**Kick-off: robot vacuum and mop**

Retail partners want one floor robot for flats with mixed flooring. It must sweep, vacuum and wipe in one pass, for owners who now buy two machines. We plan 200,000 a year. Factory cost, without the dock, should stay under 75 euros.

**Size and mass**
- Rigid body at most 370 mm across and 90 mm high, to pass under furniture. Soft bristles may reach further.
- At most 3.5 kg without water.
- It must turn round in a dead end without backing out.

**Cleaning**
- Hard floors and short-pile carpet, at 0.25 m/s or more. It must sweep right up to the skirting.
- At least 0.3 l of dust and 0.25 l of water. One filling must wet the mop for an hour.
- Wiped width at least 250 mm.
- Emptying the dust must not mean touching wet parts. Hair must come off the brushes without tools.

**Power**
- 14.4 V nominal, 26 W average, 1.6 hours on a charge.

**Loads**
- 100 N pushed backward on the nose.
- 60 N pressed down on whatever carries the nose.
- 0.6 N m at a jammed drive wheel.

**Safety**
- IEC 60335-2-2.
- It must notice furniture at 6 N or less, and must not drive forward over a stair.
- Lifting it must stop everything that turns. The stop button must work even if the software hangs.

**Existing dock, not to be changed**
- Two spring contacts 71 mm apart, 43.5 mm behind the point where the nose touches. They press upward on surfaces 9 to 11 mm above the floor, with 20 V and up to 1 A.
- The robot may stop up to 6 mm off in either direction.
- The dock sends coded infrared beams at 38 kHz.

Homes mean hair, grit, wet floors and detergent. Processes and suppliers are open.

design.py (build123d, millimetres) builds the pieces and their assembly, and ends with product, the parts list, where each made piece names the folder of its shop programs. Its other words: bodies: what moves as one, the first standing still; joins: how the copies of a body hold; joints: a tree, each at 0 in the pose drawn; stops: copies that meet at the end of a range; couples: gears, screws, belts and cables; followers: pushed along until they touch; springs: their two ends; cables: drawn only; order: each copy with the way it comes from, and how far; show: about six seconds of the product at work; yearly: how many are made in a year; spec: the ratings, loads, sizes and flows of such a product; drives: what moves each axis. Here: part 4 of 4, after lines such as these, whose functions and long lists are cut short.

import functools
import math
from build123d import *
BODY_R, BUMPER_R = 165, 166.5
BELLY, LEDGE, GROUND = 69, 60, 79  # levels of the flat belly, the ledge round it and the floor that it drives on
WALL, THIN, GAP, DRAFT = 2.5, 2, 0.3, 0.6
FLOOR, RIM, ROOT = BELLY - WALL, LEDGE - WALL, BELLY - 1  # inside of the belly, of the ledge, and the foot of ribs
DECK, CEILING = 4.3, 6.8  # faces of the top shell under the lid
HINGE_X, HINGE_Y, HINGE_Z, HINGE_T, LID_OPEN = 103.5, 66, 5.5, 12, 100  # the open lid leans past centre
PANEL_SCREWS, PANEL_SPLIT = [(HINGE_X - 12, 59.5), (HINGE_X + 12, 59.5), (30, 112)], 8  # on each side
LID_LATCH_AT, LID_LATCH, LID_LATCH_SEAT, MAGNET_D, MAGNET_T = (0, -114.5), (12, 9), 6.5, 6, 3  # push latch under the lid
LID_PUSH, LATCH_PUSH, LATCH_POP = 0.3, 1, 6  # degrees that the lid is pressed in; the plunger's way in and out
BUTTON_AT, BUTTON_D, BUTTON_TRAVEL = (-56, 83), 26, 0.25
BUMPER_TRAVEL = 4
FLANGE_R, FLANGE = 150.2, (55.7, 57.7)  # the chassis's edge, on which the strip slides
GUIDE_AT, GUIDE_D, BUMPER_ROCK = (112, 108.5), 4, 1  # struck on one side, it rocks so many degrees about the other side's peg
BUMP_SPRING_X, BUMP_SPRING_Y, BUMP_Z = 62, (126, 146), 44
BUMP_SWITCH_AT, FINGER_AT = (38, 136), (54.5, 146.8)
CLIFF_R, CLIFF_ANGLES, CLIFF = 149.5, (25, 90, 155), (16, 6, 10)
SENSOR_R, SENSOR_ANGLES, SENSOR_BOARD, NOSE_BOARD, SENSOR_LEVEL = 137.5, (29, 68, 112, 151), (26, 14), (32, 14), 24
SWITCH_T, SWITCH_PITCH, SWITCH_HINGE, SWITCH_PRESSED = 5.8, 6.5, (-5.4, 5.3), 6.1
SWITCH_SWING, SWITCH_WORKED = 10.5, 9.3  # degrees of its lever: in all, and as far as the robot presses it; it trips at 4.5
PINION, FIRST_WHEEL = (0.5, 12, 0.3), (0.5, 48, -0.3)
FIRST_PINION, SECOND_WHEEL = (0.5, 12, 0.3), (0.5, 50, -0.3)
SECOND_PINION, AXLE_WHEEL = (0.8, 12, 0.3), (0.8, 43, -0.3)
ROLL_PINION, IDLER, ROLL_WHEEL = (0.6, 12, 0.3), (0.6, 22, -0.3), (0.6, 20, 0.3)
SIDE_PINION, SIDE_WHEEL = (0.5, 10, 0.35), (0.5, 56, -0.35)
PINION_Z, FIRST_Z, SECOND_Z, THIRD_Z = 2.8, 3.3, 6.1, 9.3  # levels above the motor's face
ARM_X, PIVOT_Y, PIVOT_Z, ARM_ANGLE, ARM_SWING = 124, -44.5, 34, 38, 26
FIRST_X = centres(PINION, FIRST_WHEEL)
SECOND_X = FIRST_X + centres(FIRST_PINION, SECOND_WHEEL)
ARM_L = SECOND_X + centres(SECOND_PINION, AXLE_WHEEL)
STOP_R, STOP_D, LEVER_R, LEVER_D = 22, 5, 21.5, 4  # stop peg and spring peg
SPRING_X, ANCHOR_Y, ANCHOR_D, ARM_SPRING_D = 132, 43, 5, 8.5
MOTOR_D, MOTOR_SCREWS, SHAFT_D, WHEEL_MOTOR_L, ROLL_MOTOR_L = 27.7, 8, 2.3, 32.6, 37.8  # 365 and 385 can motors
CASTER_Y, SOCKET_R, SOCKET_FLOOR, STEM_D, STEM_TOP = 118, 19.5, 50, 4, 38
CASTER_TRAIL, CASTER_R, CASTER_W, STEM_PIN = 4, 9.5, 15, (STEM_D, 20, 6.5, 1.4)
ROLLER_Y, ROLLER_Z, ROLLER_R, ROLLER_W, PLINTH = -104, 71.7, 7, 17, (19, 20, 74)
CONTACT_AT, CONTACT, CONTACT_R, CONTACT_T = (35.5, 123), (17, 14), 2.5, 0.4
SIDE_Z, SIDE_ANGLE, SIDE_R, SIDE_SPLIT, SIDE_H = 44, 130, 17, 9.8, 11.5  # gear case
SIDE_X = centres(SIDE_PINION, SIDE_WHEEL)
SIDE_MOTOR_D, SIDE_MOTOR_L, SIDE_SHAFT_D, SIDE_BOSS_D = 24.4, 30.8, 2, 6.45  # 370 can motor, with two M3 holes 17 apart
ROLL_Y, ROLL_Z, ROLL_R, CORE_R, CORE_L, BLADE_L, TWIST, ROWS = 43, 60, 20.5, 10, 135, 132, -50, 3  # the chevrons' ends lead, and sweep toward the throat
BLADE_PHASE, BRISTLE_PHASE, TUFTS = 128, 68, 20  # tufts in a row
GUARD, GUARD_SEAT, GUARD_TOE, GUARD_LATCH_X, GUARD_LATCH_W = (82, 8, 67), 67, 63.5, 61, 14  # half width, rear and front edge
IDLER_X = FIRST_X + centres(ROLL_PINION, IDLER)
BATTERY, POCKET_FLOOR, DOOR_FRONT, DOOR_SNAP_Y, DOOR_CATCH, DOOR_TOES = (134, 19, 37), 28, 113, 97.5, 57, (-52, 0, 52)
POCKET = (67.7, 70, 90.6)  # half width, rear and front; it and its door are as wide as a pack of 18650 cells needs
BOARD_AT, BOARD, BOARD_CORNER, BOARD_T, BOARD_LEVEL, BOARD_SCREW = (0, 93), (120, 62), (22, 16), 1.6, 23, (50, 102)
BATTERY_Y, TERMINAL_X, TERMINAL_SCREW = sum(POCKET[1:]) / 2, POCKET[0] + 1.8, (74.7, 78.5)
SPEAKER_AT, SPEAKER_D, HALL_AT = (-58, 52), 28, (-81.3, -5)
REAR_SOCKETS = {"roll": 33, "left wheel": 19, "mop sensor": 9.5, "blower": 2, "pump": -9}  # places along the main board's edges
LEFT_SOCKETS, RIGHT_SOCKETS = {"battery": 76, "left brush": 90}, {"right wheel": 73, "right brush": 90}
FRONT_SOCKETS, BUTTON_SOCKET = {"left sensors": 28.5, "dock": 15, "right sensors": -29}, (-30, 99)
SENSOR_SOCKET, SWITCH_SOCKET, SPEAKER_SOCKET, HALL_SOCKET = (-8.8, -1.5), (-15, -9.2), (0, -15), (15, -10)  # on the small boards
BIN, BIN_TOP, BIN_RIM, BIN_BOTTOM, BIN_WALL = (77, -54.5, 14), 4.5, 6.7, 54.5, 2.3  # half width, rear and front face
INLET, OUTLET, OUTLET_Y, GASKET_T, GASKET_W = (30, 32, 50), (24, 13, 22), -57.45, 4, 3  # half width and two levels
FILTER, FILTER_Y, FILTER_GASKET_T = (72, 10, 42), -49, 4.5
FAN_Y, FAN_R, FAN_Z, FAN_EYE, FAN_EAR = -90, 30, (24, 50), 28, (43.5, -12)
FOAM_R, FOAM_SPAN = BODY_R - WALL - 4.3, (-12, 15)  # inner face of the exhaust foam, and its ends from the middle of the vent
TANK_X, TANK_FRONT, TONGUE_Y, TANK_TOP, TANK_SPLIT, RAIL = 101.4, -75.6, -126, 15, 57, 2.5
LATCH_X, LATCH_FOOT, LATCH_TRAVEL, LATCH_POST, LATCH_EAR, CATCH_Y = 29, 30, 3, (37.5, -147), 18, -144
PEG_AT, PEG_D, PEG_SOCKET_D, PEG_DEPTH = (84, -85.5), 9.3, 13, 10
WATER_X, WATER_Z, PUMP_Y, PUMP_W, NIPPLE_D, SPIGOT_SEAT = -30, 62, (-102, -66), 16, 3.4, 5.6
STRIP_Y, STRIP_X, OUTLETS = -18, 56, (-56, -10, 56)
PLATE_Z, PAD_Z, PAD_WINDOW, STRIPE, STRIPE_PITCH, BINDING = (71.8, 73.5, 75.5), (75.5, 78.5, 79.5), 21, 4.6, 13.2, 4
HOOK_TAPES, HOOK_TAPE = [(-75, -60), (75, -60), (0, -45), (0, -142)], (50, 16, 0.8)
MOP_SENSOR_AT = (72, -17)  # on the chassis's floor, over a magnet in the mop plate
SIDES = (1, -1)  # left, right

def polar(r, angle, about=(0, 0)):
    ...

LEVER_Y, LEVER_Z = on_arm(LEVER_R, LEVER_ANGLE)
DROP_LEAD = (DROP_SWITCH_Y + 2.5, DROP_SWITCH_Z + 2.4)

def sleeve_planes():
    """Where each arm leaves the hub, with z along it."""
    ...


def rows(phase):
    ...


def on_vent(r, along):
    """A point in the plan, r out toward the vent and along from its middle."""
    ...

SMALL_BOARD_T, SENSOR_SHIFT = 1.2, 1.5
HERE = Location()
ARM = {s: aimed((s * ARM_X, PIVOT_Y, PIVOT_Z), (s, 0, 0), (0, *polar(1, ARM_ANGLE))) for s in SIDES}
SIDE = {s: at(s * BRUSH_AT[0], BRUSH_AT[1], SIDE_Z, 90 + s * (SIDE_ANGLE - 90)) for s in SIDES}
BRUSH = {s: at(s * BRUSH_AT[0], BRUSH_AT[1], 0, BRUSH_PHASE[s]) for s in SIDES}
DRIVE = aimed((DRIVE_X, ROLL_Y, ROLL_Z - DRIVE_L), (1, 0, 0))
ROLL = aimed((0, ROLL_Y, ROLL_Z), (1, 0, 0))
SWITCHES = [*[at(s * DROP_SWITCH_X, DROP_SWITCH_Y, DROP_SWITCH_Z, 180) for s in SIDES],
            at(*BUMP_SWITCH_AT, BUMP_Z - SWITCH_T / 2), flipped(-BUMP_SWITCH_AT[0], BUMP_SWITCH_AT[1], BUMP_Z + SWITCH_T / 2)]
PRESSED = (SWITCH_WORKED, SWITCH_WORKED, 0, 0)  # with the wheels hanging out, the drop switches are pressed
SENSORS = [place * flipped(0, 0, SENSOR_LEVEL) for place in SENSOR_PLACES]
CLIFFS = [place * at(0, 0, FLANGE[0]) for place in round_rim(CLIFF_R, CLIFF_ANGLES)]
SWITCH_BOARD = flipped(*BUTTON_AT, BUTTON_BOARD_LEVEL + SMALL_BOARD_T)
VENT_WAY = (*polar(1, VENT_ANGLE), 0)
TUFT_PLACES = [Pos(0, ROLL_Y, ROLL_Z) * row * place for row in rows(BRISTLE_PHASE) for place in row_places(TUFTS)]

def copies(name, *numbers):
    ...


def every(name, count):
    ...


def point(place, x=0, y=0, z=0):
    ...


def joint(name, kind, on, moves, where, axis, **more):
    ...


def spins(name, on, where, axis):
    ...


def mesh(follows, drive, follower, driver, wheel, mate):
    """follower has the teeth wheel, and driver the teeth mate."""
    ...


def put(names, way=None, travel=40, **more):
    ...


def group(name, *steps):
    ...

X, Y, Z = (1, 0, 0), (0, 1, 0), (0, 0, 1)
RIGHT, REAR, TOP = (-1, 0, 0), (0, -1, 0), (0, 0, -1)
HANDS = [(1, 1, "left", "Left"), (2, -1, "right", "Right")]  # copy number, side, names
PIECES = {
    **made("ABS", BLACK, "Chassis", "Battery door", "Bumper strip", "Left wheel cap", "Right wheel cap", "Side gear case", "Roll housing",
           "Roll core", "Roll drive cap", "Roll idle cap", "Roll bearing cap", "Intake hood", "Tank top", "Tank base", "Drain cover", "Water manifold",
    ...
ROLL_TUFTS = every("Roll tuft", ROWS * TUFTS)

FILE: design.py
BODIES = {
    "frame": ["Chassis-1"],
    "lid": ["Lid-1", "Badge-1", "Lid magnet-1", *every("Lid hinge", 2)],
    "lid latch": ["Lid latch plunger-1"],
    "button": ["Button-1", "Start switch plunger-1"],
    "bumper": ["Bumper-1", "Bumper window-1", "Bumper strip-1", *every("Strip screw", 8)],
    "caster": ["Caster cup-1", "Caster stem-1", "Caster pin-1"],
    "caster roller": ["Caster roller-1"],
    "rear roller": ["Rear roller-1"],
    "roll": ["Roll core-1", "Roll drive cap-1", "Roll idle cap-1", "Roll pin-1", "Roll gear-1", *every("Roll blade", ROWS), *ROLL_TUFTS],
    "roll idler": ["Roll idler-1", "Idler bush-1"],
    "roll step gear": ["Roll step gear-1"],
    "roll rotor": ["Roll motor shaft-1", "Motor pinion-3"],
    "fan": ["Impeller-1"],
    "bin": ["Dust bin-1", "Inlet flap-1", "Bin lid-1", "Bin seal-1", "Filter-1", "Filter gasket-1", "Filter screen-1", "Bin magnet-1"],
    "tank": ["Tank top-1", "Tank base-1", "Drain cover-1", "Drain gasket-1", "Fill plug-1", "Valve sleeve-1", "Slit valve-1", "Strainer-1",
             *every("Peg grommet", 2), *every("Drain screw", 2), *every("Latch screw", 2), *every("Latch spring", 2)],
    "latch": ["Tank latch-1"],
    "mop": ["Mop plate-1", "Mop magnet-1", *every("Hook tape", len(HOOK_TAPES))],
    "pad": ["Mop pad-1", "Pad ribs-1", "Pad binding-1", "Window binding-1"],
}

JOINS = [
    ["Badge-1", "Lid-1", "glue"], *[[hinge, "Lid-1", "weld"] for hinge in every("Lid hinge", 2)], ["Lid magnet-1", "Lid-1", "glue"],
    ["Lid latch-1", "Top shell-1", "snap"],
    ["Button-1", "Start switch plunger-1", "press"], ["Start switch-1", "Button board-1", "solder"],
    ["Bumper window-1", "Bumper-1", "weld"], ["Battery door-1", "Chassis-1", "snap"], ["Battery foam-1", "Battery door-1", "glue"],
    *[[contact, "Chassis-1", "stake"] for contact in every("Charging pad", 2)],  # their tabs are folded over
    *[[part, "Chassis-1", "glue"] for part in (*every("Cliff sensor", 3), "Water spigot-1", "Mop sensor-1")],
    *[[part, "Top shell-1", "glue"] for part in ("Speaker-1", "Bin sensor-1", "Exhaust foam-1")],
    ["Caster stem-1", "Caster cup-1", "press"], ["Caster pin-1", "Caster cup-1", "snap"], ["Roller pin-1", "Chassis-1", "snap"],
    ["Motor pinion-3", "Roll motor shaft-1", "press"], ["Roll pin-1", "Roll idle cap-1", "press"], ["Roll bush-1", "Roll bearing cap-1", "press"],
    ["Idler bush-1", "Roll idler-1", "press"], ["Roll gear cover-1", "Idler pin-1", "overmould"], ["Roll gear bush-1", "Roll gear case-1", "press"],
    *[[part, "Roll core-1", "glue"] for part in ("Roll drive cap-1", "Roll idle cap-1")],
    *[[part, "Roll core-1", "overmould"] for part in every("Roll blade", ROWS)], *[[part, "Roll core-1", "press"] for part in ROLL_TUFTS],
    ["Squeegee-1", "Roll guard-1", "press"], ["Roll guard-1", "Chassis-1", "snap"],
    ["Bin lid-1", "Dust bin-1", "snap"], ["Inlet flap-1", "Dust bin-1", "press"],
    ["Bin seal-1", "Dust bin-1", "press"], *[[part, "Bin lid-1", "glue"] for part in ("Bin seal-1", "Bin magnet-1")], ["Filter gasket-1", "Filter-1", "glue"],
    ["Inlet gasket-1", "Roll housing-1", "glue"], ["Outlet gasket-1", "Intake hood-1", "glue"],
    ["Intake hood-1", "Blower-1", "press"], ["Exhaust duct-1", "Blower-1", "press"], ["Exhaust duct-1", "Exhaust bend-1", "press"],
    ["Bend lid-1", "Exhaust bend-1", "weld"],
    ["Tank top-1", "Tank base-1", "weld"], ["Fill plug-1", "Tank top-1", "press"], *[[part, "Valve sleeve-1", "press"] for part in ("Slit valve-1", "Strainer-1")],
    *[[part, "Tank base-1", "press"] for part in ("Valve sleeve-1", *every("Peg grommet", 2))],
    ["Suction hose-1", "Water spigot-1", "press"], ["Suction hose-1", "Pump-1", "press"], ["Feed hose-1", "Pump-1", "press"], ["Feed hose-1", "Water manifold-1", "press"],
    ["Outlet strip-1", "Water manifold-1", "weld"], ["Water manifold-1", "Chassis-1", "weld"],
    *[[part, "Mop plate-1", "glue"] for part in ("Mop magnet-1", *every("Hook tape", len(HOOK_TAPES)))],
    *[[part, "Mop pad-1", "sew"] for part in ("Pad ribs-1", "Pad binding-1", "Window binding-1")],
]

JOINTS = [
    # Lid and bin are worked with the robot on its wheels, not lifted; the latch's magnet keeps the lid shut and its weight keeps it open
    joint("lid", "hinge", "frame", "lid", (0, HINGE_Y, HINGE_Z), X, range=[-LID_PUSH, LID_OPEN], lifted=True, holds_by="hand"),
    joint("lid latch", "slide", "frame", "lid latch", (*LID_LATCH_AT, LID_LATCH_SEAT), TOP, range=[-LATCH_PUSH, LATCH_POP]),
    joint("button", "slide", "frame", "button", (*BUTTON_AT, 0), Z, range=[0, BUTTON_TRAVEL], holds_by=["Start switch-1", "Start switch plunger-1"]),
    # Struck in front, the bumper slides back and works both switches; struck on a side, it rocks about the far peg and works the near switch alone
    joint("bumper", "turn-slide", "frame", "bumper", (0, GUIDE_AT[1], FLANGE[1]), REAR, about=list(Z),
          range={"slide": [0, BUMPER_TRAVEL], "turn": [-BUMPER_ROCK, BUMPER_ROCK]}, after={"bumper.slide": BUMPER_TRAVEL / 2}),
    spins("caster", "frame", (0, CASTER_Y, SOCKET_FLOOR), Z),  # stem and thrust face are greased as the stem goes in
    spins("caster roller", "caster", (0, CASTER_Y - CASTER_TRAIL, GROUND - CASTER_R), X),
    spins("rear roller", "frame", (0, ROLLER_Y, ROLLER_Z), X),
    spins("roll", "frame", point(ROLL), X),
    spins("roll idler", "frame", point(DRIVE, IDLER_X, 0, SECOND_Z), X),
    spins("roll step gear", "frame", point(DRIVE, FIRST_X, 0, FIRST_Z), X),
    spins("roll rotor", "frame", point(DRIVE), X),
    spins("fan", "frame", (0, FAN_Y, FAN_Z[1]), Z),
    joint("bin", "slide", "frame", "bin", (0, BIN[1], BIN_TOP), TOP, range=[0, 60], comes_out=True, lifted=True, after={"lid": LID_OPEN},
          holds_by=["Inlet gasket-1", "Dust bin-1"]),
    joint("tank", "slide", "frame", "tank", (0, TONGUE_Y, TANK_SPLIT), REAR, range=[0, 100], comes_out=True, after={"latch": LATCH_TRAVEL, "mop": 12}),
    joint("latch", "slide", "tank", "latch", (0, LATCH_POST[1], LATCH_EAR), Z, range=[0, LATCH_TRAVEL]),
    joint("mop", "slide", "tank", "mop", (0, PEG_AT[1], BELLY), Z, range=[0, 40], comes_out=True, holds_by=["Peg grommet-1", "Mop plate-1"]),
    joint("pad", "slide", "mop", "pad", (0, PEG_AT[1], PAD_Z[0]), Z, range=[0, 30], loose=True),  # it is held by hook and loop, and peels off
]
STOPS = [
    {"joint": "lid", "at": -LID_PUSH, "between": ["Lid-1", "Top shell-1"]}, {"joint": "lid", "at": LID_OPEN, "between": ["Lid hinge-1", "Front panel-1"]},
    *[{"joint": "button", "at": end, "between": ["Start switch plunger-1", "Start switch-1"]} for end in (0, BUTTON_TRAVEL)],
    *[{"joint": "lid latch", "at": end, "between": ["Lid latch plunger-1", "Lid latch-1"]} for end in (-LATCH_PUSH, LATCH_POP)],
    *[{"joint": "bumper.slide", "at": end, "between": ["Bumper strip-1", "Chassis-1"]} for end in (0, BUMPER_TRAVEL)],
    {"joint": "latch", "at": 0, "between": ["Tank latch-1", "Latch screw-1"]}, {"joint": "latch", "at": LATCH_TRAVEL, "between": ["Tank latch-1", "Tank top-1"]},
    {"joint": "bin", "at": 0, "between": ["Dust bin-1", "Top shell-1"]}, {"joint": "mop", "at": 0, "between": ["Mop plate-1", "Tank base-1"]},
]
COUPLES = [
    mesh("roll idler", "roll", "Roll idler-1", "Roll gear-1", IDLER, ROLL_WHEEL),
    mesh("roll step gear", "roll idler", "Roll step gear-1", "Roll idler-1", ROLL_PINION, IDLER),
    mesh("roll rotor", "roll step gear", "Motor pinion-3", "Roll step gear-1", PINION, FIRST_WHEEL),
]
# Ratings after the gearing: wheels 60 : 1 on 5 mN m, roll 6.7 : 1 on 10 mN m, side brushes 31.4 : 1 on 1.5 mN m, each less the gears' losses
DRIVES = [
    {"joint": "roll", "by": ["Roll motor-1", "Roll motor shaft-1"], "rated": 0.055, "peak": 0.17, "speed": 6900},
    {"joint": "fan", "by": ["Blower-1", "Impeller-1"], "rated": 0.008, "peak": 0.015, "speed": 90000},
]
FOLLOWERS = [{"joint": "lid latch", "between": ["Lid latch plunger-1", "Lid magnet-1"], "toward": 1}]
SPRINGS, MODULES = [], []

for k, s, hand, Hand in HANDS:
    out, back, arm, cover, cap = (s, 0, 0), (-s, 0, 0), f"{Hand} gear arm-1", f"{Hand} arm cover-1", f"{Hand} wheel cap-1"
    pair, trio = (2 * k - 1, 2 * k), (3 * k - 2, 3 * k - 1, 3 * k)
    bushes, tufts = copies("Axle bush", *pair), copies("Side tuft", *trio)
    BODIES |= {
        f"{hand} arm": [arm, cover, f"Wheel motor-{k}", f"Encoder board-{k}", f"First gear pin-{k}", f"Second gear pin-{k}", *bushes, *copies("Arm screw", *trio),
                        *copies("Motor screw", *pair)],
        f"{hand} wheel": [f"Wheel hub-{k}", f"Tyre-{k}", f"Axle-{k}", f"Axle gear-{k}"],
        f"{hand} second gear": [f"Second gear-{k}"],
        f"{hand} first gear": [f"First gear-{k}"],
        f"{hand} rotor": [f"Wheel motor shaft-{k}", f"Motor pinion-{k}", f"Encoder magnet-{k}"],
        f"{hand} brush": [f"Side output gear-{k}", f"Brush hub-{k}", *tufts],
        f"{hand} step gear": [f"Side step gear-{k}"],
        f"{hand} brush rotor": [f"Side motor shaft-{k}", f"Side pinion-{k}"],
        f"{hand} drop lever": [f"Microswitch lever-{k}"],
        f"{hand} bump lever": [f"Bump switch lever-{k}"],
    }
    JOINS += [
        *[[bush_copy, arm, "press"] for bush_copy in bushes], [f"Axle-{k}", f"Axle gear-{k}", "press"], [f"Axle-{k}", f"Wheel hub-{k}", "press"],
        [f"Tyre-{k}", f"Wheel hub-{k}", "press"], [f"Encoder board-{k}", f"Wheel motor-{k}", "solder"],
        *[[f"{part}-{k}", f"Wheel motor shaft-{k}", "press"] for part in ("Motor pinion", "Encoder magnet")],
        [f"Side pinion-{k}", f"Side motor shaft-{k}", "press"], [f"Brush hub-{k}", f"Side output gear-{k}", "press"],
        *[[tuft_copy, f"Brush hub-{k}", "press"] for tuft_copy in tufts],
    ]
    JOINTS += [
        joint(f"{hand} arm", "hinge", "frame", f"{hand} arm", point(ARM[s]), RIGHT, range=[0, ARM_SWING]),
        spins(f"{hand} wheel", f"{hand} arm", point(ARM[s], ARM_L), X),
        spins(f"{hand} second gear", f"{hand} arm", point(ARM[s], SECOND_X, 0, SECOND_Z), X),
        spins(f"{hand} first gear", f"{hand} arm", point(ARM[s], FIRST_X, 0, FIRST_Z), X),
        spins(f"{hand} rotor", f"{hand} arm", point(ARM[s]), X),
        spins(f"{hand} brush", "frame", point(SIDE[s], 0, 0, SIDE_H), Z),
        spins(f"{hand} step gear", "frame", point(SIDE[s], SIDE_X, 0, FIRST_Z), Z),
        spins(f"{hand} brush rotor", "frame", point(SIDE[s]), Z),
        *[joint(f"{hand} {job} lever", "hinge", "frame", f"{hand} {job} lever", point(SWITCHES[n], *SWITCH_HINGE, SWITCH_T / 2), -SWITCHES[n].z_axis.direction,
                range=[-PRESSED[n], SWITCH_SWING - PRESSED[n]]) for job, n in (("drop", k - 1), ("bump", k + 1))],
    ]
    STOPS += [{"joint": f"{hand} arm", "at": 0, "between": [cover, "Chassis-1"]}, {"joint": f"{hand} arm", "at": ARM_SWING, "between": [cover, cap]}]
    COUPLES += [
        mesh(f"{hand} second gear", f"{hand} wheel", f"Second gear-{k}", f"Axle gear-{k}", SECOND_PINION, AXLE_WHEEL),
        mesh(f"{hand} first gear", f"{hand} second gear", f"First gear-{k}", f"Second gear-{k}", FIRST_PINION, SECOND_WHEEL),
        mesh(f"{hand} rotor", f"{hand} first gear", f"Motor pinion-{k}", f"First gear-{k}", PINION, FIRST_WHEEL),
        mesh(f"{hand} step gear", f"{hand} brush", f"Side step gear-{k}", f"Side output gear-{k}", SIDE_PINION, SIDE_WHEEL),
        mesh(f"{hand} brush rotor", f"{hand} step gear", f"Side pinion-{k}", f"Side step gear-{k}", SIDE_PINION, SIDE_WHEEL),
    ]
    DRIVES += [
        {"joint": f"{hand} wheel", "by": [f"Wheel motor-{k}", f"Wheel motor shaft-{k}"], "rated": 0.2, "peak": 0.6, "speed": 510},
        {"joint": f"{hand} brush", "by": [f"Side motor-{k}", f"Side motor shaft-{k}"], "rated": 0.035, "peak": 0.12, "speed": 900},
    ]
    FOLLOWERS += [{"joint": f"{hand} drop lever", "between": [f"Microswitch lever-{k}", arm], "toward": -1},
                  {"joint": f"{hand} bump lever", "between": [f"Bump switch lever-{k}", "Bumper-1"], "toward": -1}]
    SPRINGS += [
        {"copy": f"Arm spring-{k}", "from": [f"{hand} arm", [s * SPRING_X, LEVER_Y + LEVER_D / 2 + 0.1, LEVER_Z]],
         "to": ["frame", [s * SPRING_X, ANCHOR_Y - ANCHOR_D / 2, LEVER_Z]]},
        {"copy": f"Bumper spring-{k}", "from": ["frame", [s * BUMP_SPRING_X, BUMP_SPRING_Y[0], BUMP_Z]], "to": ["bumper", [s * BUMP_SPRING_X, BUMP_SPRING_Y[1], BUMP_Z]]},
        {"copy": f"Latch spring-{k}", "from": ["latch", [s * LATCH_POST[0], LATCH_POST[1], LATCH_EAR + THIN]],
         "to": ["tank", [s * LATCH_POST[0], LATCH_POST[1], LATCH_FOOT + LATCH_TRAVEL]]},
    ]
    MODULES += [
        group(f"{hand} wheel motor", put([f"Wheel motor-{k}", f"Wheel motor shaft-{k}"]), put(f"Encoder board-{k}", back), put(f"Encoder magnet-{k}", back),
              put(f"Motor pinion-{k}", out)),
        group(f"{hand} axle", put(f"Axle gear-{k}"), put(f"Axle-{k}", out)),
        group(f"{hand} wheel", put(f"Wheel hub-{k}"), put(f"Tyre-{k}", back)),
        group(f"{hand} wheel drive", put(arm), put(bushes[0], back), put(bushes[1], out), put(f"@{hand} wheel motor", back, 60), put(copies("Motor screw", *pair), out),
              put([f"First gear pin-{k}", f"Second gear pin-{k}"], out), put(f"First gear-{k}", out), put(f"Second gear-{k}", out), put(f"@{hand} axle", out),
              put(f"@{hand} wheel", back, 70), put(cover, out), put(copies("Arm screw", *trio), out)),
        group(f"{hand} wheel cap", put(cap), put([f"Microswitch-{k}", f"Microswitch lever-{k}"], Z), put(f"Drop switch screw-{k}", Z)),
        group(f"{hand} side motor", put([f"Side motor-{k}", f"Side motor shaft-{k}"]), put(f"Side pinion-{k}", Z)),
        group(f"{hand} side drive", put(f"Side gear case-{k}"), put(f"@{hand} side motor", TOP), put(copies("Side motor screw", *pair), Z), put(f"Side gear pin-{k}", Z),
              put(f"Side step gear-{k}", Z), put(f"Side output gear-{k}", Z), put(f"Side gear lid-{k}", Z)),
        group(f"{hand} side brush", put(f"Brush hub-{k}"),
              *[put(tuft_copy, (BRUSH[s] * place.location).z_axis.direction, 20) for tuft_copy, place in zip(tufts, sleeve_planes())]),
    ]

ORDER = [
    *MODULES,
    group("roll motor", put(["Roll motor-1", "Roll motor shaft-1"]), put("Motor pinion-3", X)),
    group("roll idler", put("Roll idler-1"), put("Idler bush-1", X)),
    group("roll gear cover", put("Roll gear cover-1"), put("Idler pin-1", RIGHT)),
    group("roll gearbox", put("Roll gear case-1"), put("Roll gear bush-1", X), put("@roll motor", RIGHT, 60), put(copies("Motor screw", 5, 6), X), put("First gear pin-3", X),
          put("Roll step gear-1", X), put("Roll gear-1", X), put("@roll idler", X), put("@roll gear cover", X), put("Roll cover screw-1", X)),
    group("cleaning head", put("Roll housing-1"), put("@roll gearbox", X, 70), put(every("Roll drive screw", 2), X), put("Inlet gasket-1", REAR)),
    group("roll bearing", put("Roll bearing cap-1"), put("Roll bush-1", X)),
    group("roll", put("Roll core-1"), *[put(name, row.y_axis.direction) for name, row in zip(every("Roll blade", ROWS), rows(BLADE_PHASE))],
          *[put(name, place.z_axis.direction, 15) for name, place in zip(ROLL_TUFTS, TUFT_PLACES)],
          put("Roll drive cap-1", X), put("Roll idle cap-1", RIGHT), put("Roll pin-1", RIGHT), put("@roll bearing", RIGHT)),
    group("guard", put("Roll guard-1"), put("Squeegee-1", Z)),
    group("caster roller", put("Caster roller-1"), put("Caster pin-1", X)),
    group("caster", put("Caster cup-1"), put("@caster roller", Z)),
    group("rear roller", put("Rear roller-1"), put("Roller pin-1", X)),
    group("manifold", put("Water manifold-1"), put("Outlet strip-1", Z)),
    group("spigot", put("Water spigot-1"), put("Suction hose-1", Y)),
    group("battery door", put("Battery door-1"), put("Battery foam-1", TOP)),
    group("exhaust bend", put("Exhaust bend-1"), put("Bend lid-1", TOP)),
    group("blower", put(["Blower-1", "Impeller-1"]), put("Exhaust duct-1", X), put("@exhaust bend", X), put("Intake hood-1", TOP), put("Outlet gasket-1", Y)),
    group("bin lid", put("Bin lid-1"), put("Bin seal-1", Z), put("Bin magnet-1", Z)),
    group("filter", put("Filter-1"), put("Filter gasket-1", REAR)),
    group("bin", put("Dust bin-1"), put("Inlet flap-1", path=[[0, -6, 0], [0, 0, -60]]), put("Filter screen-1", TOP, 60), put("@filter", TOP, 60), put("@bin lid", TOP)),
    group("tank valve", put("Valve sleeve-1"), put("Slit valve-1", REAR), put("Strainer-1", REAR)),
    group("tank", put("Tank base-1"), put("@tank valve", Y, 12), put("Tank top-1", TOP), put("Drain gasket-1", Z), put("Drain cover-1", Z), put(every("Drain screw", 2), Z),
          put(every("Peg grommet", 2), Z), put("Fill plug-1", TOP), put(every("Latch spring", 2), TOP), put("Tank latch-1", TOP), put(every("Latch screw", 2), TOP)),
    group("pad", put("Mop pad-1"), put("Pad ribs-1", Z), put("Pad binding-1", Z), put("Window binding-1", Z)),
    group("mop", put("Mop plate-1"), put("Mop magnet-1", TOP), put(every("Hook tape", len(HOOK_TAPES)), Z), put("@pad", Z)),
    group("lid", put("Lid-1"), put("Badge-1", TOP), put(every("Lid hinge", 2), Z), put("Lid magnet-1", Z)),
    group("button board", put("Button board-1"), put(["Start switch-1", "Start switch plunger-1"], TOP)),
    group("top", put("Top shell-1"), put("@button board", Z), put(every("Button screw", 2), Z), put("Button-1", TOP),
          put(["Lid latch-1", "Lid latch plunger-1"], TOP), put("@bin", TOP, 70),
          put("@lid", TOP), put("Front panel-1", TOP), put(every("Panel screw", 2 * len(PANEL_SCREWS)), Z), put(["Speaker-1", "Bin sensor-1"], Z),
          put("Exhaust foam-1", [-v for v in VENT_WAY], 30)),
    group("bumper", put("Bumper-1"), put("Bumper window-1", REAR, 170)),

    put("Chassis-1"), put(every("Charging pad", 2), Z), put(every("Cliff sensor", 3), TOP, 60),
    *[put([f"Bump switch-{k}", f"Bump switch lever-{k}"], TOP, 60) for k in (1, 2)], put(every("Bump switch screw", 2), TOP, 60),
    put("Mop sensor-1", TOP, 60), put("Battery terminals-1", TOP), put("Terminal screw-1", TOP),
    put("@caster", Z), put("Caster stem-1", TOP, 60), put("@rear roller", Z),
    put("@manifold", TOP, 70), put("Pump-1", TOP, 70), put("@spigot", REAR),
    put("Feed hose-1", in_place="threaded"),  # it is bent and pushed on both nipples
    put(["@left side drive", "@right side drive"], TOP, 80), put(every("Side drive screw", 4), TOP, 60),
    put("@cleaning head", TOP, 80), put(every("Housing screw", 4), TOP, 60),
    put(["@left wheel drive", "@right wheel drive"], TOP, 110),
    put(["@left wheel cap", "@right wheel cap"], TOP), put(every("Cap screw", 6), TOP), put(every("Arm spring", 2), TOP),
    put("@blower", TOP, 70), put(every("Blower screw", 2), TOP, 60), put("Bend screw-1", TOP),
    put("Main board-1", TOP), put(every("Board screw", 2), TOP),
    put([*every("Sensor board", len(SENSOR_ANGLES)), "Nose board-1"], TOP), put(every("Sensor screw", len(SENSORS)), TOP),
    put("@tank", REAR, 110), put("@top", TOP, 70), put(every("Case screw", 6), Z, 70),
    put(every("Bumper spring", 2), Y), put("@bumper", Y, 60), put("Bumper strip-1", Z), put(every("Strip screw", 8), Z),
    put("Battery-1", Z, 60), put("@battery door", turn={"at": [0, POCKET[1], BELLY], "axis": X, "angle": 35}, path=[[0, 2, 2], [0, 0, 40]]),
    {"put": ["@roll"], "path": [[-4.4, 0, 0], [0, 0, 60]]},
    {"put": ["@guard"], "turn": {"at": [0, GUARD[2] + GAP, BELLY], "axis": RIGHT, "angle": 25}, "path": [[0, 0, 40]]},
    put(every("Felt washer", 2), Z), put(["@left side brush", "@right side brush"], Z), put("@mop", Z),
]


def cable(d, colour, *corners, on="frame"):
    """A lead along straight runs, bent to 3.4 d at its corners; it starts on the body on."""
    corners = [Vector(corner) for corner in corners]
    runs = [(b - a).normalized() for a, b in zip(corners, corners[1:])]
    way = [(corners[0], runs[0])]
    for corner, before, after in zip(corners[1:], runs, runs[1:]):
        back = 3.4 * d * math.tan(math.radians(before.get_angle(after)) / 2)
        way += [(corner - before * back, before), (corner + after * back, after)]
    way.append((corners[-1], runs[-1]))
    return {"d": d, "finish": f"{colour} plastic", "through": [["frame" if k else on, list(spot), list(run)] for k, (spot, run) in enumerate(way)]}


def twin(d, colour, poles, *corners, on="frame"):
    """Two leads side by side, each from its own terminal; the second is black."""
    poles = [Vector(pole) for pole in poles]
    corners = [(poles[0] + poles[1]) / 2, *map(Vector, corners)]
    runs = [(b - a).normalized() for a, b in zip(corners, corners[1:])]
    side, mitres = (poles[0] - poles[1]).project_to_plane(Plane((0, 0, 0), z_dir=runs[0])).normalized(), []
    for before, after in zip(runs, [*runs[1:], runs[-1]]):
        lean = side.dot(after) / (1 + before.dot(after))
        mitres.append(side - before * lean)
        side -= (before + after) * lean
    return [cable(d, shade, pole, *[corner + mitre * s * 0.53 * d for corner, mitre in zip(corners[1:], mitres)], on=on)
            for s, shade, pole in zip(SIDES, (colour, "#151515"), poles)]


def poles(place, middle, way):
    """Two terminals, either way from middle on the piece at place."""
    return [point(place, *(Vector(middle) + Vector(way) * s)) for s in SIDES]


def switch_poles(place, s):
    """The end terminal on the side -s of a microswitch, and the middle one."""
    return [point(place, -s * 5.3, -3, SWITCH_T / 2 + 0.4), point(place, 0, -3, SWITCH_T / 2 - 1.15)]


PLUG_Z, BOARD_REAR, BOARD_FRONT = BOARD_LEVEL - BOARD_T - 2.4, BOARD_AT[1] - BOARD[1] / 2, BOARD_AT[1] + BOARD[1] / 2
TOP_PLUG, SPEAKER_PLUG, HALL_PLUG = [point(SWITCH_BOARD, *socket, SMALL_BOARD_T + 1.5) for socket in (SWITCH_SOCKET, SPEAKER_SOCKET, HALL_SOCKET)]
TOP_PLUG_Z, LANE_Z = TOP_PLUG[2], 12.5  # the sensors' leads run over their boards


def to_rear(socket, y, z, shift=0):
    """The last corners of a lead that comes along the lane at y and z to a socket on the main board's rear edge."""
    x = REAR_SOCKETS[socket] + shift
    return (x, y, z), (x, BOARD_REAR - 18, z), (x, BOARD_REAR - 6, PLUG_Z), (x, BOARD_REAR, PLUG_Z)


def to_side(s, y, reach):
    return (s * (BOARD[0] / 2 + reach), y, PLUG_Z), (s * BOARD[0] / 2, y, PLUG_Z)


def to_front(x, y, z):
    return (x, y, z), (x, y, PLUG_Z), (x, BOARD_FRONT, PLUG_Z)


def round_front(s, r, z, *angles):
    return [(s * polar(r, angle)[0], polar(r, angle)[1], z) for angle in angles]


# Supply rails, all on the main board
#   VBAT  14.4 V (12 to 16.8) from the 4S pack through a 5 A fuse: 1.8 A running, 4.5 A with roll and wheels stalled
#   VM    VBAT through a MOSFET, for every motor; the stop button and the controller's watchdog each drop it by a latch, without the program
#   DOCK  20 V, 1 A from the charging pads; a MAX1873 charges the pack from it at 0.74 A to 16.8 V, also when the controller is dead
#   +3V3  3.3 V, 2 A from a step-down converter on VBAT or DOCK: 0.4 A for controller, radio, gyro, sensors and speaker
#         The dock starts it and the controller holds it on; let go for shipping or on a low pack, the robot takes under 0.05 mA
# Loads and inputs, each with its driver and its lead
#   wheel motors         DRV8871 bridges, limited to 0.64 A (0.6 N m), which brake by shorting; wheel leads, 6 wires
#   wheel encoders       two timer inputs each; wheel leads
#   wheel-drop switches  one input each, on which the controller cuts all drives; drop leads into the wheel plugs
#   roll, side brushes   a MOSFET each, with flyback diode and current shunt, 2 A and 0.3 A at stall; twin leads
#   blower               VM, speed input and tacho of its own driver, 1.3 A; blower lead, 4 wires
#   pump                 MOSFET with flyback diode, 0.2 A; twin lead
#   mop sensor           one input, without which the controller leaves the pump off; its own lead
#   bumper switches      one input each; obstacle and cliff sensors: a shared LED switch and an analog input each; the two front harnesses
#   dock receivers       two 38 kHz modules on the nose board, one input each; the left front harness
#   start and stop button with its light, bin sensor, speaker (PAM8302A): all on the button board, whose one lead of 7 wires is
#                        long enough to be plugged in while the top stands beside the chassis
CABLES = [
    *twin(1.4, "#c0281e", poles(HERE, (TERMINAL_X, BATTERY_Y, POCKET_FLOOR - THIN), Y), (TERMINAL_X, BATTERY_Y, 8.5), (80, LEFT_SOCKETS["battery"], 8.5),
          *to_side(1, LEFT_SOCKETS["battery"], 20)),
    *twin(1.2, "#d9b31c", poles(HERE, (0, FAN_Y + 15, FAN_Z[1] + 10.2), X), (0, -64, FAN_Z[1] + 10.2), (-11, -63, 60), (-21, -62, 54), (-62, -62, 54),
          (-62, -63, 17), (-93, -63, 17), (-93, 27, 17), *to_rear("blower", 27, 17)),
    *twin(1, "#2a56b8", poles(HERE, (WATER_X - PUMP_W / 2 - 2.5, PUMP_Y[1] - 2, WATER_Z - 8.25), (0, 0, 1.25)), (-57, PUMP_Y[1] - 2, WATER_Z - 8.25), (-57, -67, 12),
          (-90, -67, 12), (-90, 30.5, 12), (-70, 30.5, 14), *to_rear("pump", 30.5, 14)),
    *twin(0.8, "#2f8f46", poles(HERE, (MOP_SENSOR_AT[0] + 6, MOP_SENSOR_AT[1], FLOOR - 1.3), Y), (82.5, MOP_SENSOR_AT[1], FLOOR - 1.3),
          (82.5, MOP_SENSOR_AT[1], 48), (82.5, 20.5, 18), *to_rear("mop sensor", 20.5, 18)),
    *twin(0.8, "#e8e8e8", poles(HERE, (SPEAKER_AT[0] + 9, SPEAKER_AT[1], CEILING + 4.2), (0, 1.5, 0)), (-41, SPEAKER_AT[1], TOP_PLUG_Z), (-41, 61.5, TOP_PLUG_Z),
          (SPEAKER_PLUG[0], 61.5, TOP_PLUG_Z), SPEAKER_PLUG),
    *twin(0.8, "#2f8f46", poles(HERE, (HALL_AT[0], HALL_AT[1] + 6, CEILING + 6), Z), (-82.5, 10, 12.8), (-82.5, 20, 9.5), (-82.5, 60, 9.5), (-82.5, HALL_PLUG[1], TOP_PLUG_Z), HALL_PLUG),
    *twin(0.8, "#e8e8e8", poles(HERE, TOP_PLUG, Y), (54, TOP_PLUG[1], TOP_PLUG_Z), (54, BUTTON_SOCKET[1], TOP_PLUG_Z), (*BUTTON_SOCKET, TOP_PLUG_Z), (*BUTTON_SOCKET, PLUG_Z - 1.8)),
]
for s, colour in zip(SIDES, ("#c0281e", "#151515")):  # the two poles
    tag, pad_x, dock = point(DRIVE, 0, s * MOTOR_D / 3, -ROLL_MOTOR_L - 3.2), s * (CONTACT_AT[0] - 7), FRONT_SOCKETS["dock"] + s
    CABLES.append(cable(1.3, colour, tag, (REAR_SOCKETS["roll"] - s, tag[1], PLUG_Z), (REAR_SOCKETS["roll"] - s, BOARD_REAR, PLUG_Z)))
    CABLES.append(cable(1.3, colour, (pad_x, CONTACT_AT[1], FLOOR - CONTACT_T), (pad_x, CONTACT_AT[1], 50), (pad_x, 129, 34), *to_front(dock, 129, 34)))
    for side, y in ((1, LEFT_SOCKETS["left brush"]), (-1, RIGHT_SOCKETS["right brush"])):
        tag = point(SIDE[side], 0, side * s * SIDE_MOTOR_D / 3, -SIDE_MOTOR_L - 2.6)
        CABLES.append(cable(1.1, colour, tag, (side * 81, y - s, tag[2]), *to_side(side, y - s, 13)))
SENSOR_POLES = [poles(place, (*SENSOR_SOCKET, SMALL_BOARD_T + 4.2), X) for place in SENSORS]
SENSOR_TOPS = [point(place, *SENSOR_SOCKET)[:2] for place in SENSORS]
CLIFF_POLES = [poles(place, (0, 0, -CLIFF[2]), X) for place in CLIFFS]
CLIFF_TOPS = [point(place)[:2] for place in CLIFFS]
for k, s, hand, _ in HANDS:
    plug, harness = (10, 0, -WHEEL_MOTOR_L - 3.2), FRONT_SOCKETS[f"{hand} sensors"]
    wheel_end = [(88, 24, 24), *to_rear("left wheel", 24, 24, -2)] if s > 0 else [(-88, 24, 27), (-88, 50, 27), *to_side(-1, RIGHT_SOCKETS["right wheel"] + 2, 20)]
    lane, level = s * 96.5, DROP_LEAD[1]
    drop_end = [(lane, 21, level), *to_rear("left wheel", 21, level, 6)] if s > 0 else [(lane, 45, level), *to_side(-1, RIGHT_SOCKETS["right wheel"] - 6, 14)]
    bump_x, far, near = s * (BUMP_SWITCH_AT[0] - 2.65), *((0, 1) if s > 0 else (3, 2))
    CABLES += [
        *twin(1.4, "#e07b1a" if s > 0 else "#7a3fb0", poles(ARM[s], plug, Y), point(ARM[s], 32, *plug[1:]), (s * 88, 0, 44), *wheel_end, on=f"{hand} arm"),
        *twin(0.8, "#2f8f46", switch_poles(SWITCHES[k - 1], -s), (lane, *DROP_LEAD), *drop_end),
        *twin(0.8, "#e8e8e8", switch_poles(SWITCHES[k + 1], 1), (bump_x, 127, BUMP_Z), (s * 34, 129, 30), *to_front(harness + 4.5 * s, 129, 24)[1:]),
        *twin(0.8, "#2a56b8", CLIFF_POLES[1 - s], (*CLIFF_TOPS[1 - s], 33), *round_front(s, 144, 32, 33, 46, 59, 70), *to_front(harness - 2.2 * s, 139.5, 32)),
        *twin(0.8, "#d9b31c", SENSOR_POLES[far], (*SENSOR_TOPS[far], LANE_Z), *round_front(s, 143.5, LANE_Z, 38, 49, 60, 70), *to_front(harness, 137, LANE_Z)),
        *twin(0.8, "#d9b31c", SENSOR_POLES[near], (*SENSOR_TOPS[near], LANE_Z), *to_front(harness + 2.2 * s, 131, LANE_Z)),
    ]
CABLES += [*twin(0.8, "#d9b31c", SENSOR_POLES[-1], (*SENSOR_TOPS[-1], LANE_Z), *to_front(FRONT_SOCKETS["left sensors"] - 4.5, 136, LANE_Z)),
           *twin(0.8, "#2a56b8", CLIFF_POLES[1], (*CLIFF_TOPS[1], 30), *to_front(FRONT_SOCKETS["right sensors"] + 4.5, 136, 30))]

product = {
    "name": "Robot vacuum and mop",
    "yearly": 200000,
    "pieces": PIECES,
    "bodies": BODIES,
    "joins": JOINS,
    "joints": JOINTS,
    "stops": STOPS,
    "couples": COUPLES,
    "followers": FOLLOWERS,
    "springs": SPRINGS,
    "drives": DRIVES,
    "cables": CABLES,
    "order": ORDER,
    "show": [
        {"move": {"left arm": ARM_SWING, "right arm": ARM_SWING}, "seconds": 0.8},
        {"move": {"left wheel": 360, "right wheel": 360, "left brush": 720, "right brush": -720, "roll": 1800, "fan": 7200, "caster roller": 1290,
                  "rear roller": 1750}, "seconds": 2.4, "steady": True},
        {"move": {"bumper.slide": BUMPER_TRAVEL / 2, "bumper.turn": -BUMPER_ROCK}, "seconds": 0.3},
        {"move": {"bumper.slide": 0, "bumper.turn": 0, "left wheel": 540, "right wheel": 180, "left brush": 1080, "right brush": -1080, "roll": 2880, "fan": 10800, "caster": 90,
                  "caster roller": 2000}, "seconds": 1.2, "steady": True},
        {"move": {"mop": 12, "latch": LATCH_TRAVEL}, "seconds": 0.5},
        {"move": {"tank": 90}, "seconds": 1},
    ],
    "spec": {
        "size": [333, None, None], "volts": 14.4, "watts": 26, "run_hours": 1.6,
        "grams": 3000,
        "loads": [{"on": "Bumper-1", "newtons": 100, "way": list(REAR), "at": [0, BUMPER_R, BUMP_Z]},
                  {"on": "Caster roller-1", "newtons": 60, "way": list(TOP), "at": [0, CASTER_Y - CASTER_TRAIL, GROUND]},
                  {"joint": "left wheel", "newton_metres": 0.6}],
        "flows": [{"of": "water", "bar": 0.3, "in": [WATER_X, TONGUE_Y - 12, WATER_Z], "out": [OUTLETS[1], STRIP_Y, BELLY], "bore": 0.6},
                  {"of": "air", "bar": 0.015, "in": [0, FILTER_Y - 2, sum(OUTLET[1:]) / 2], "out": [*on_vent(FOAM_R - 2, 0), 40], "bore": 2}],
    },
}
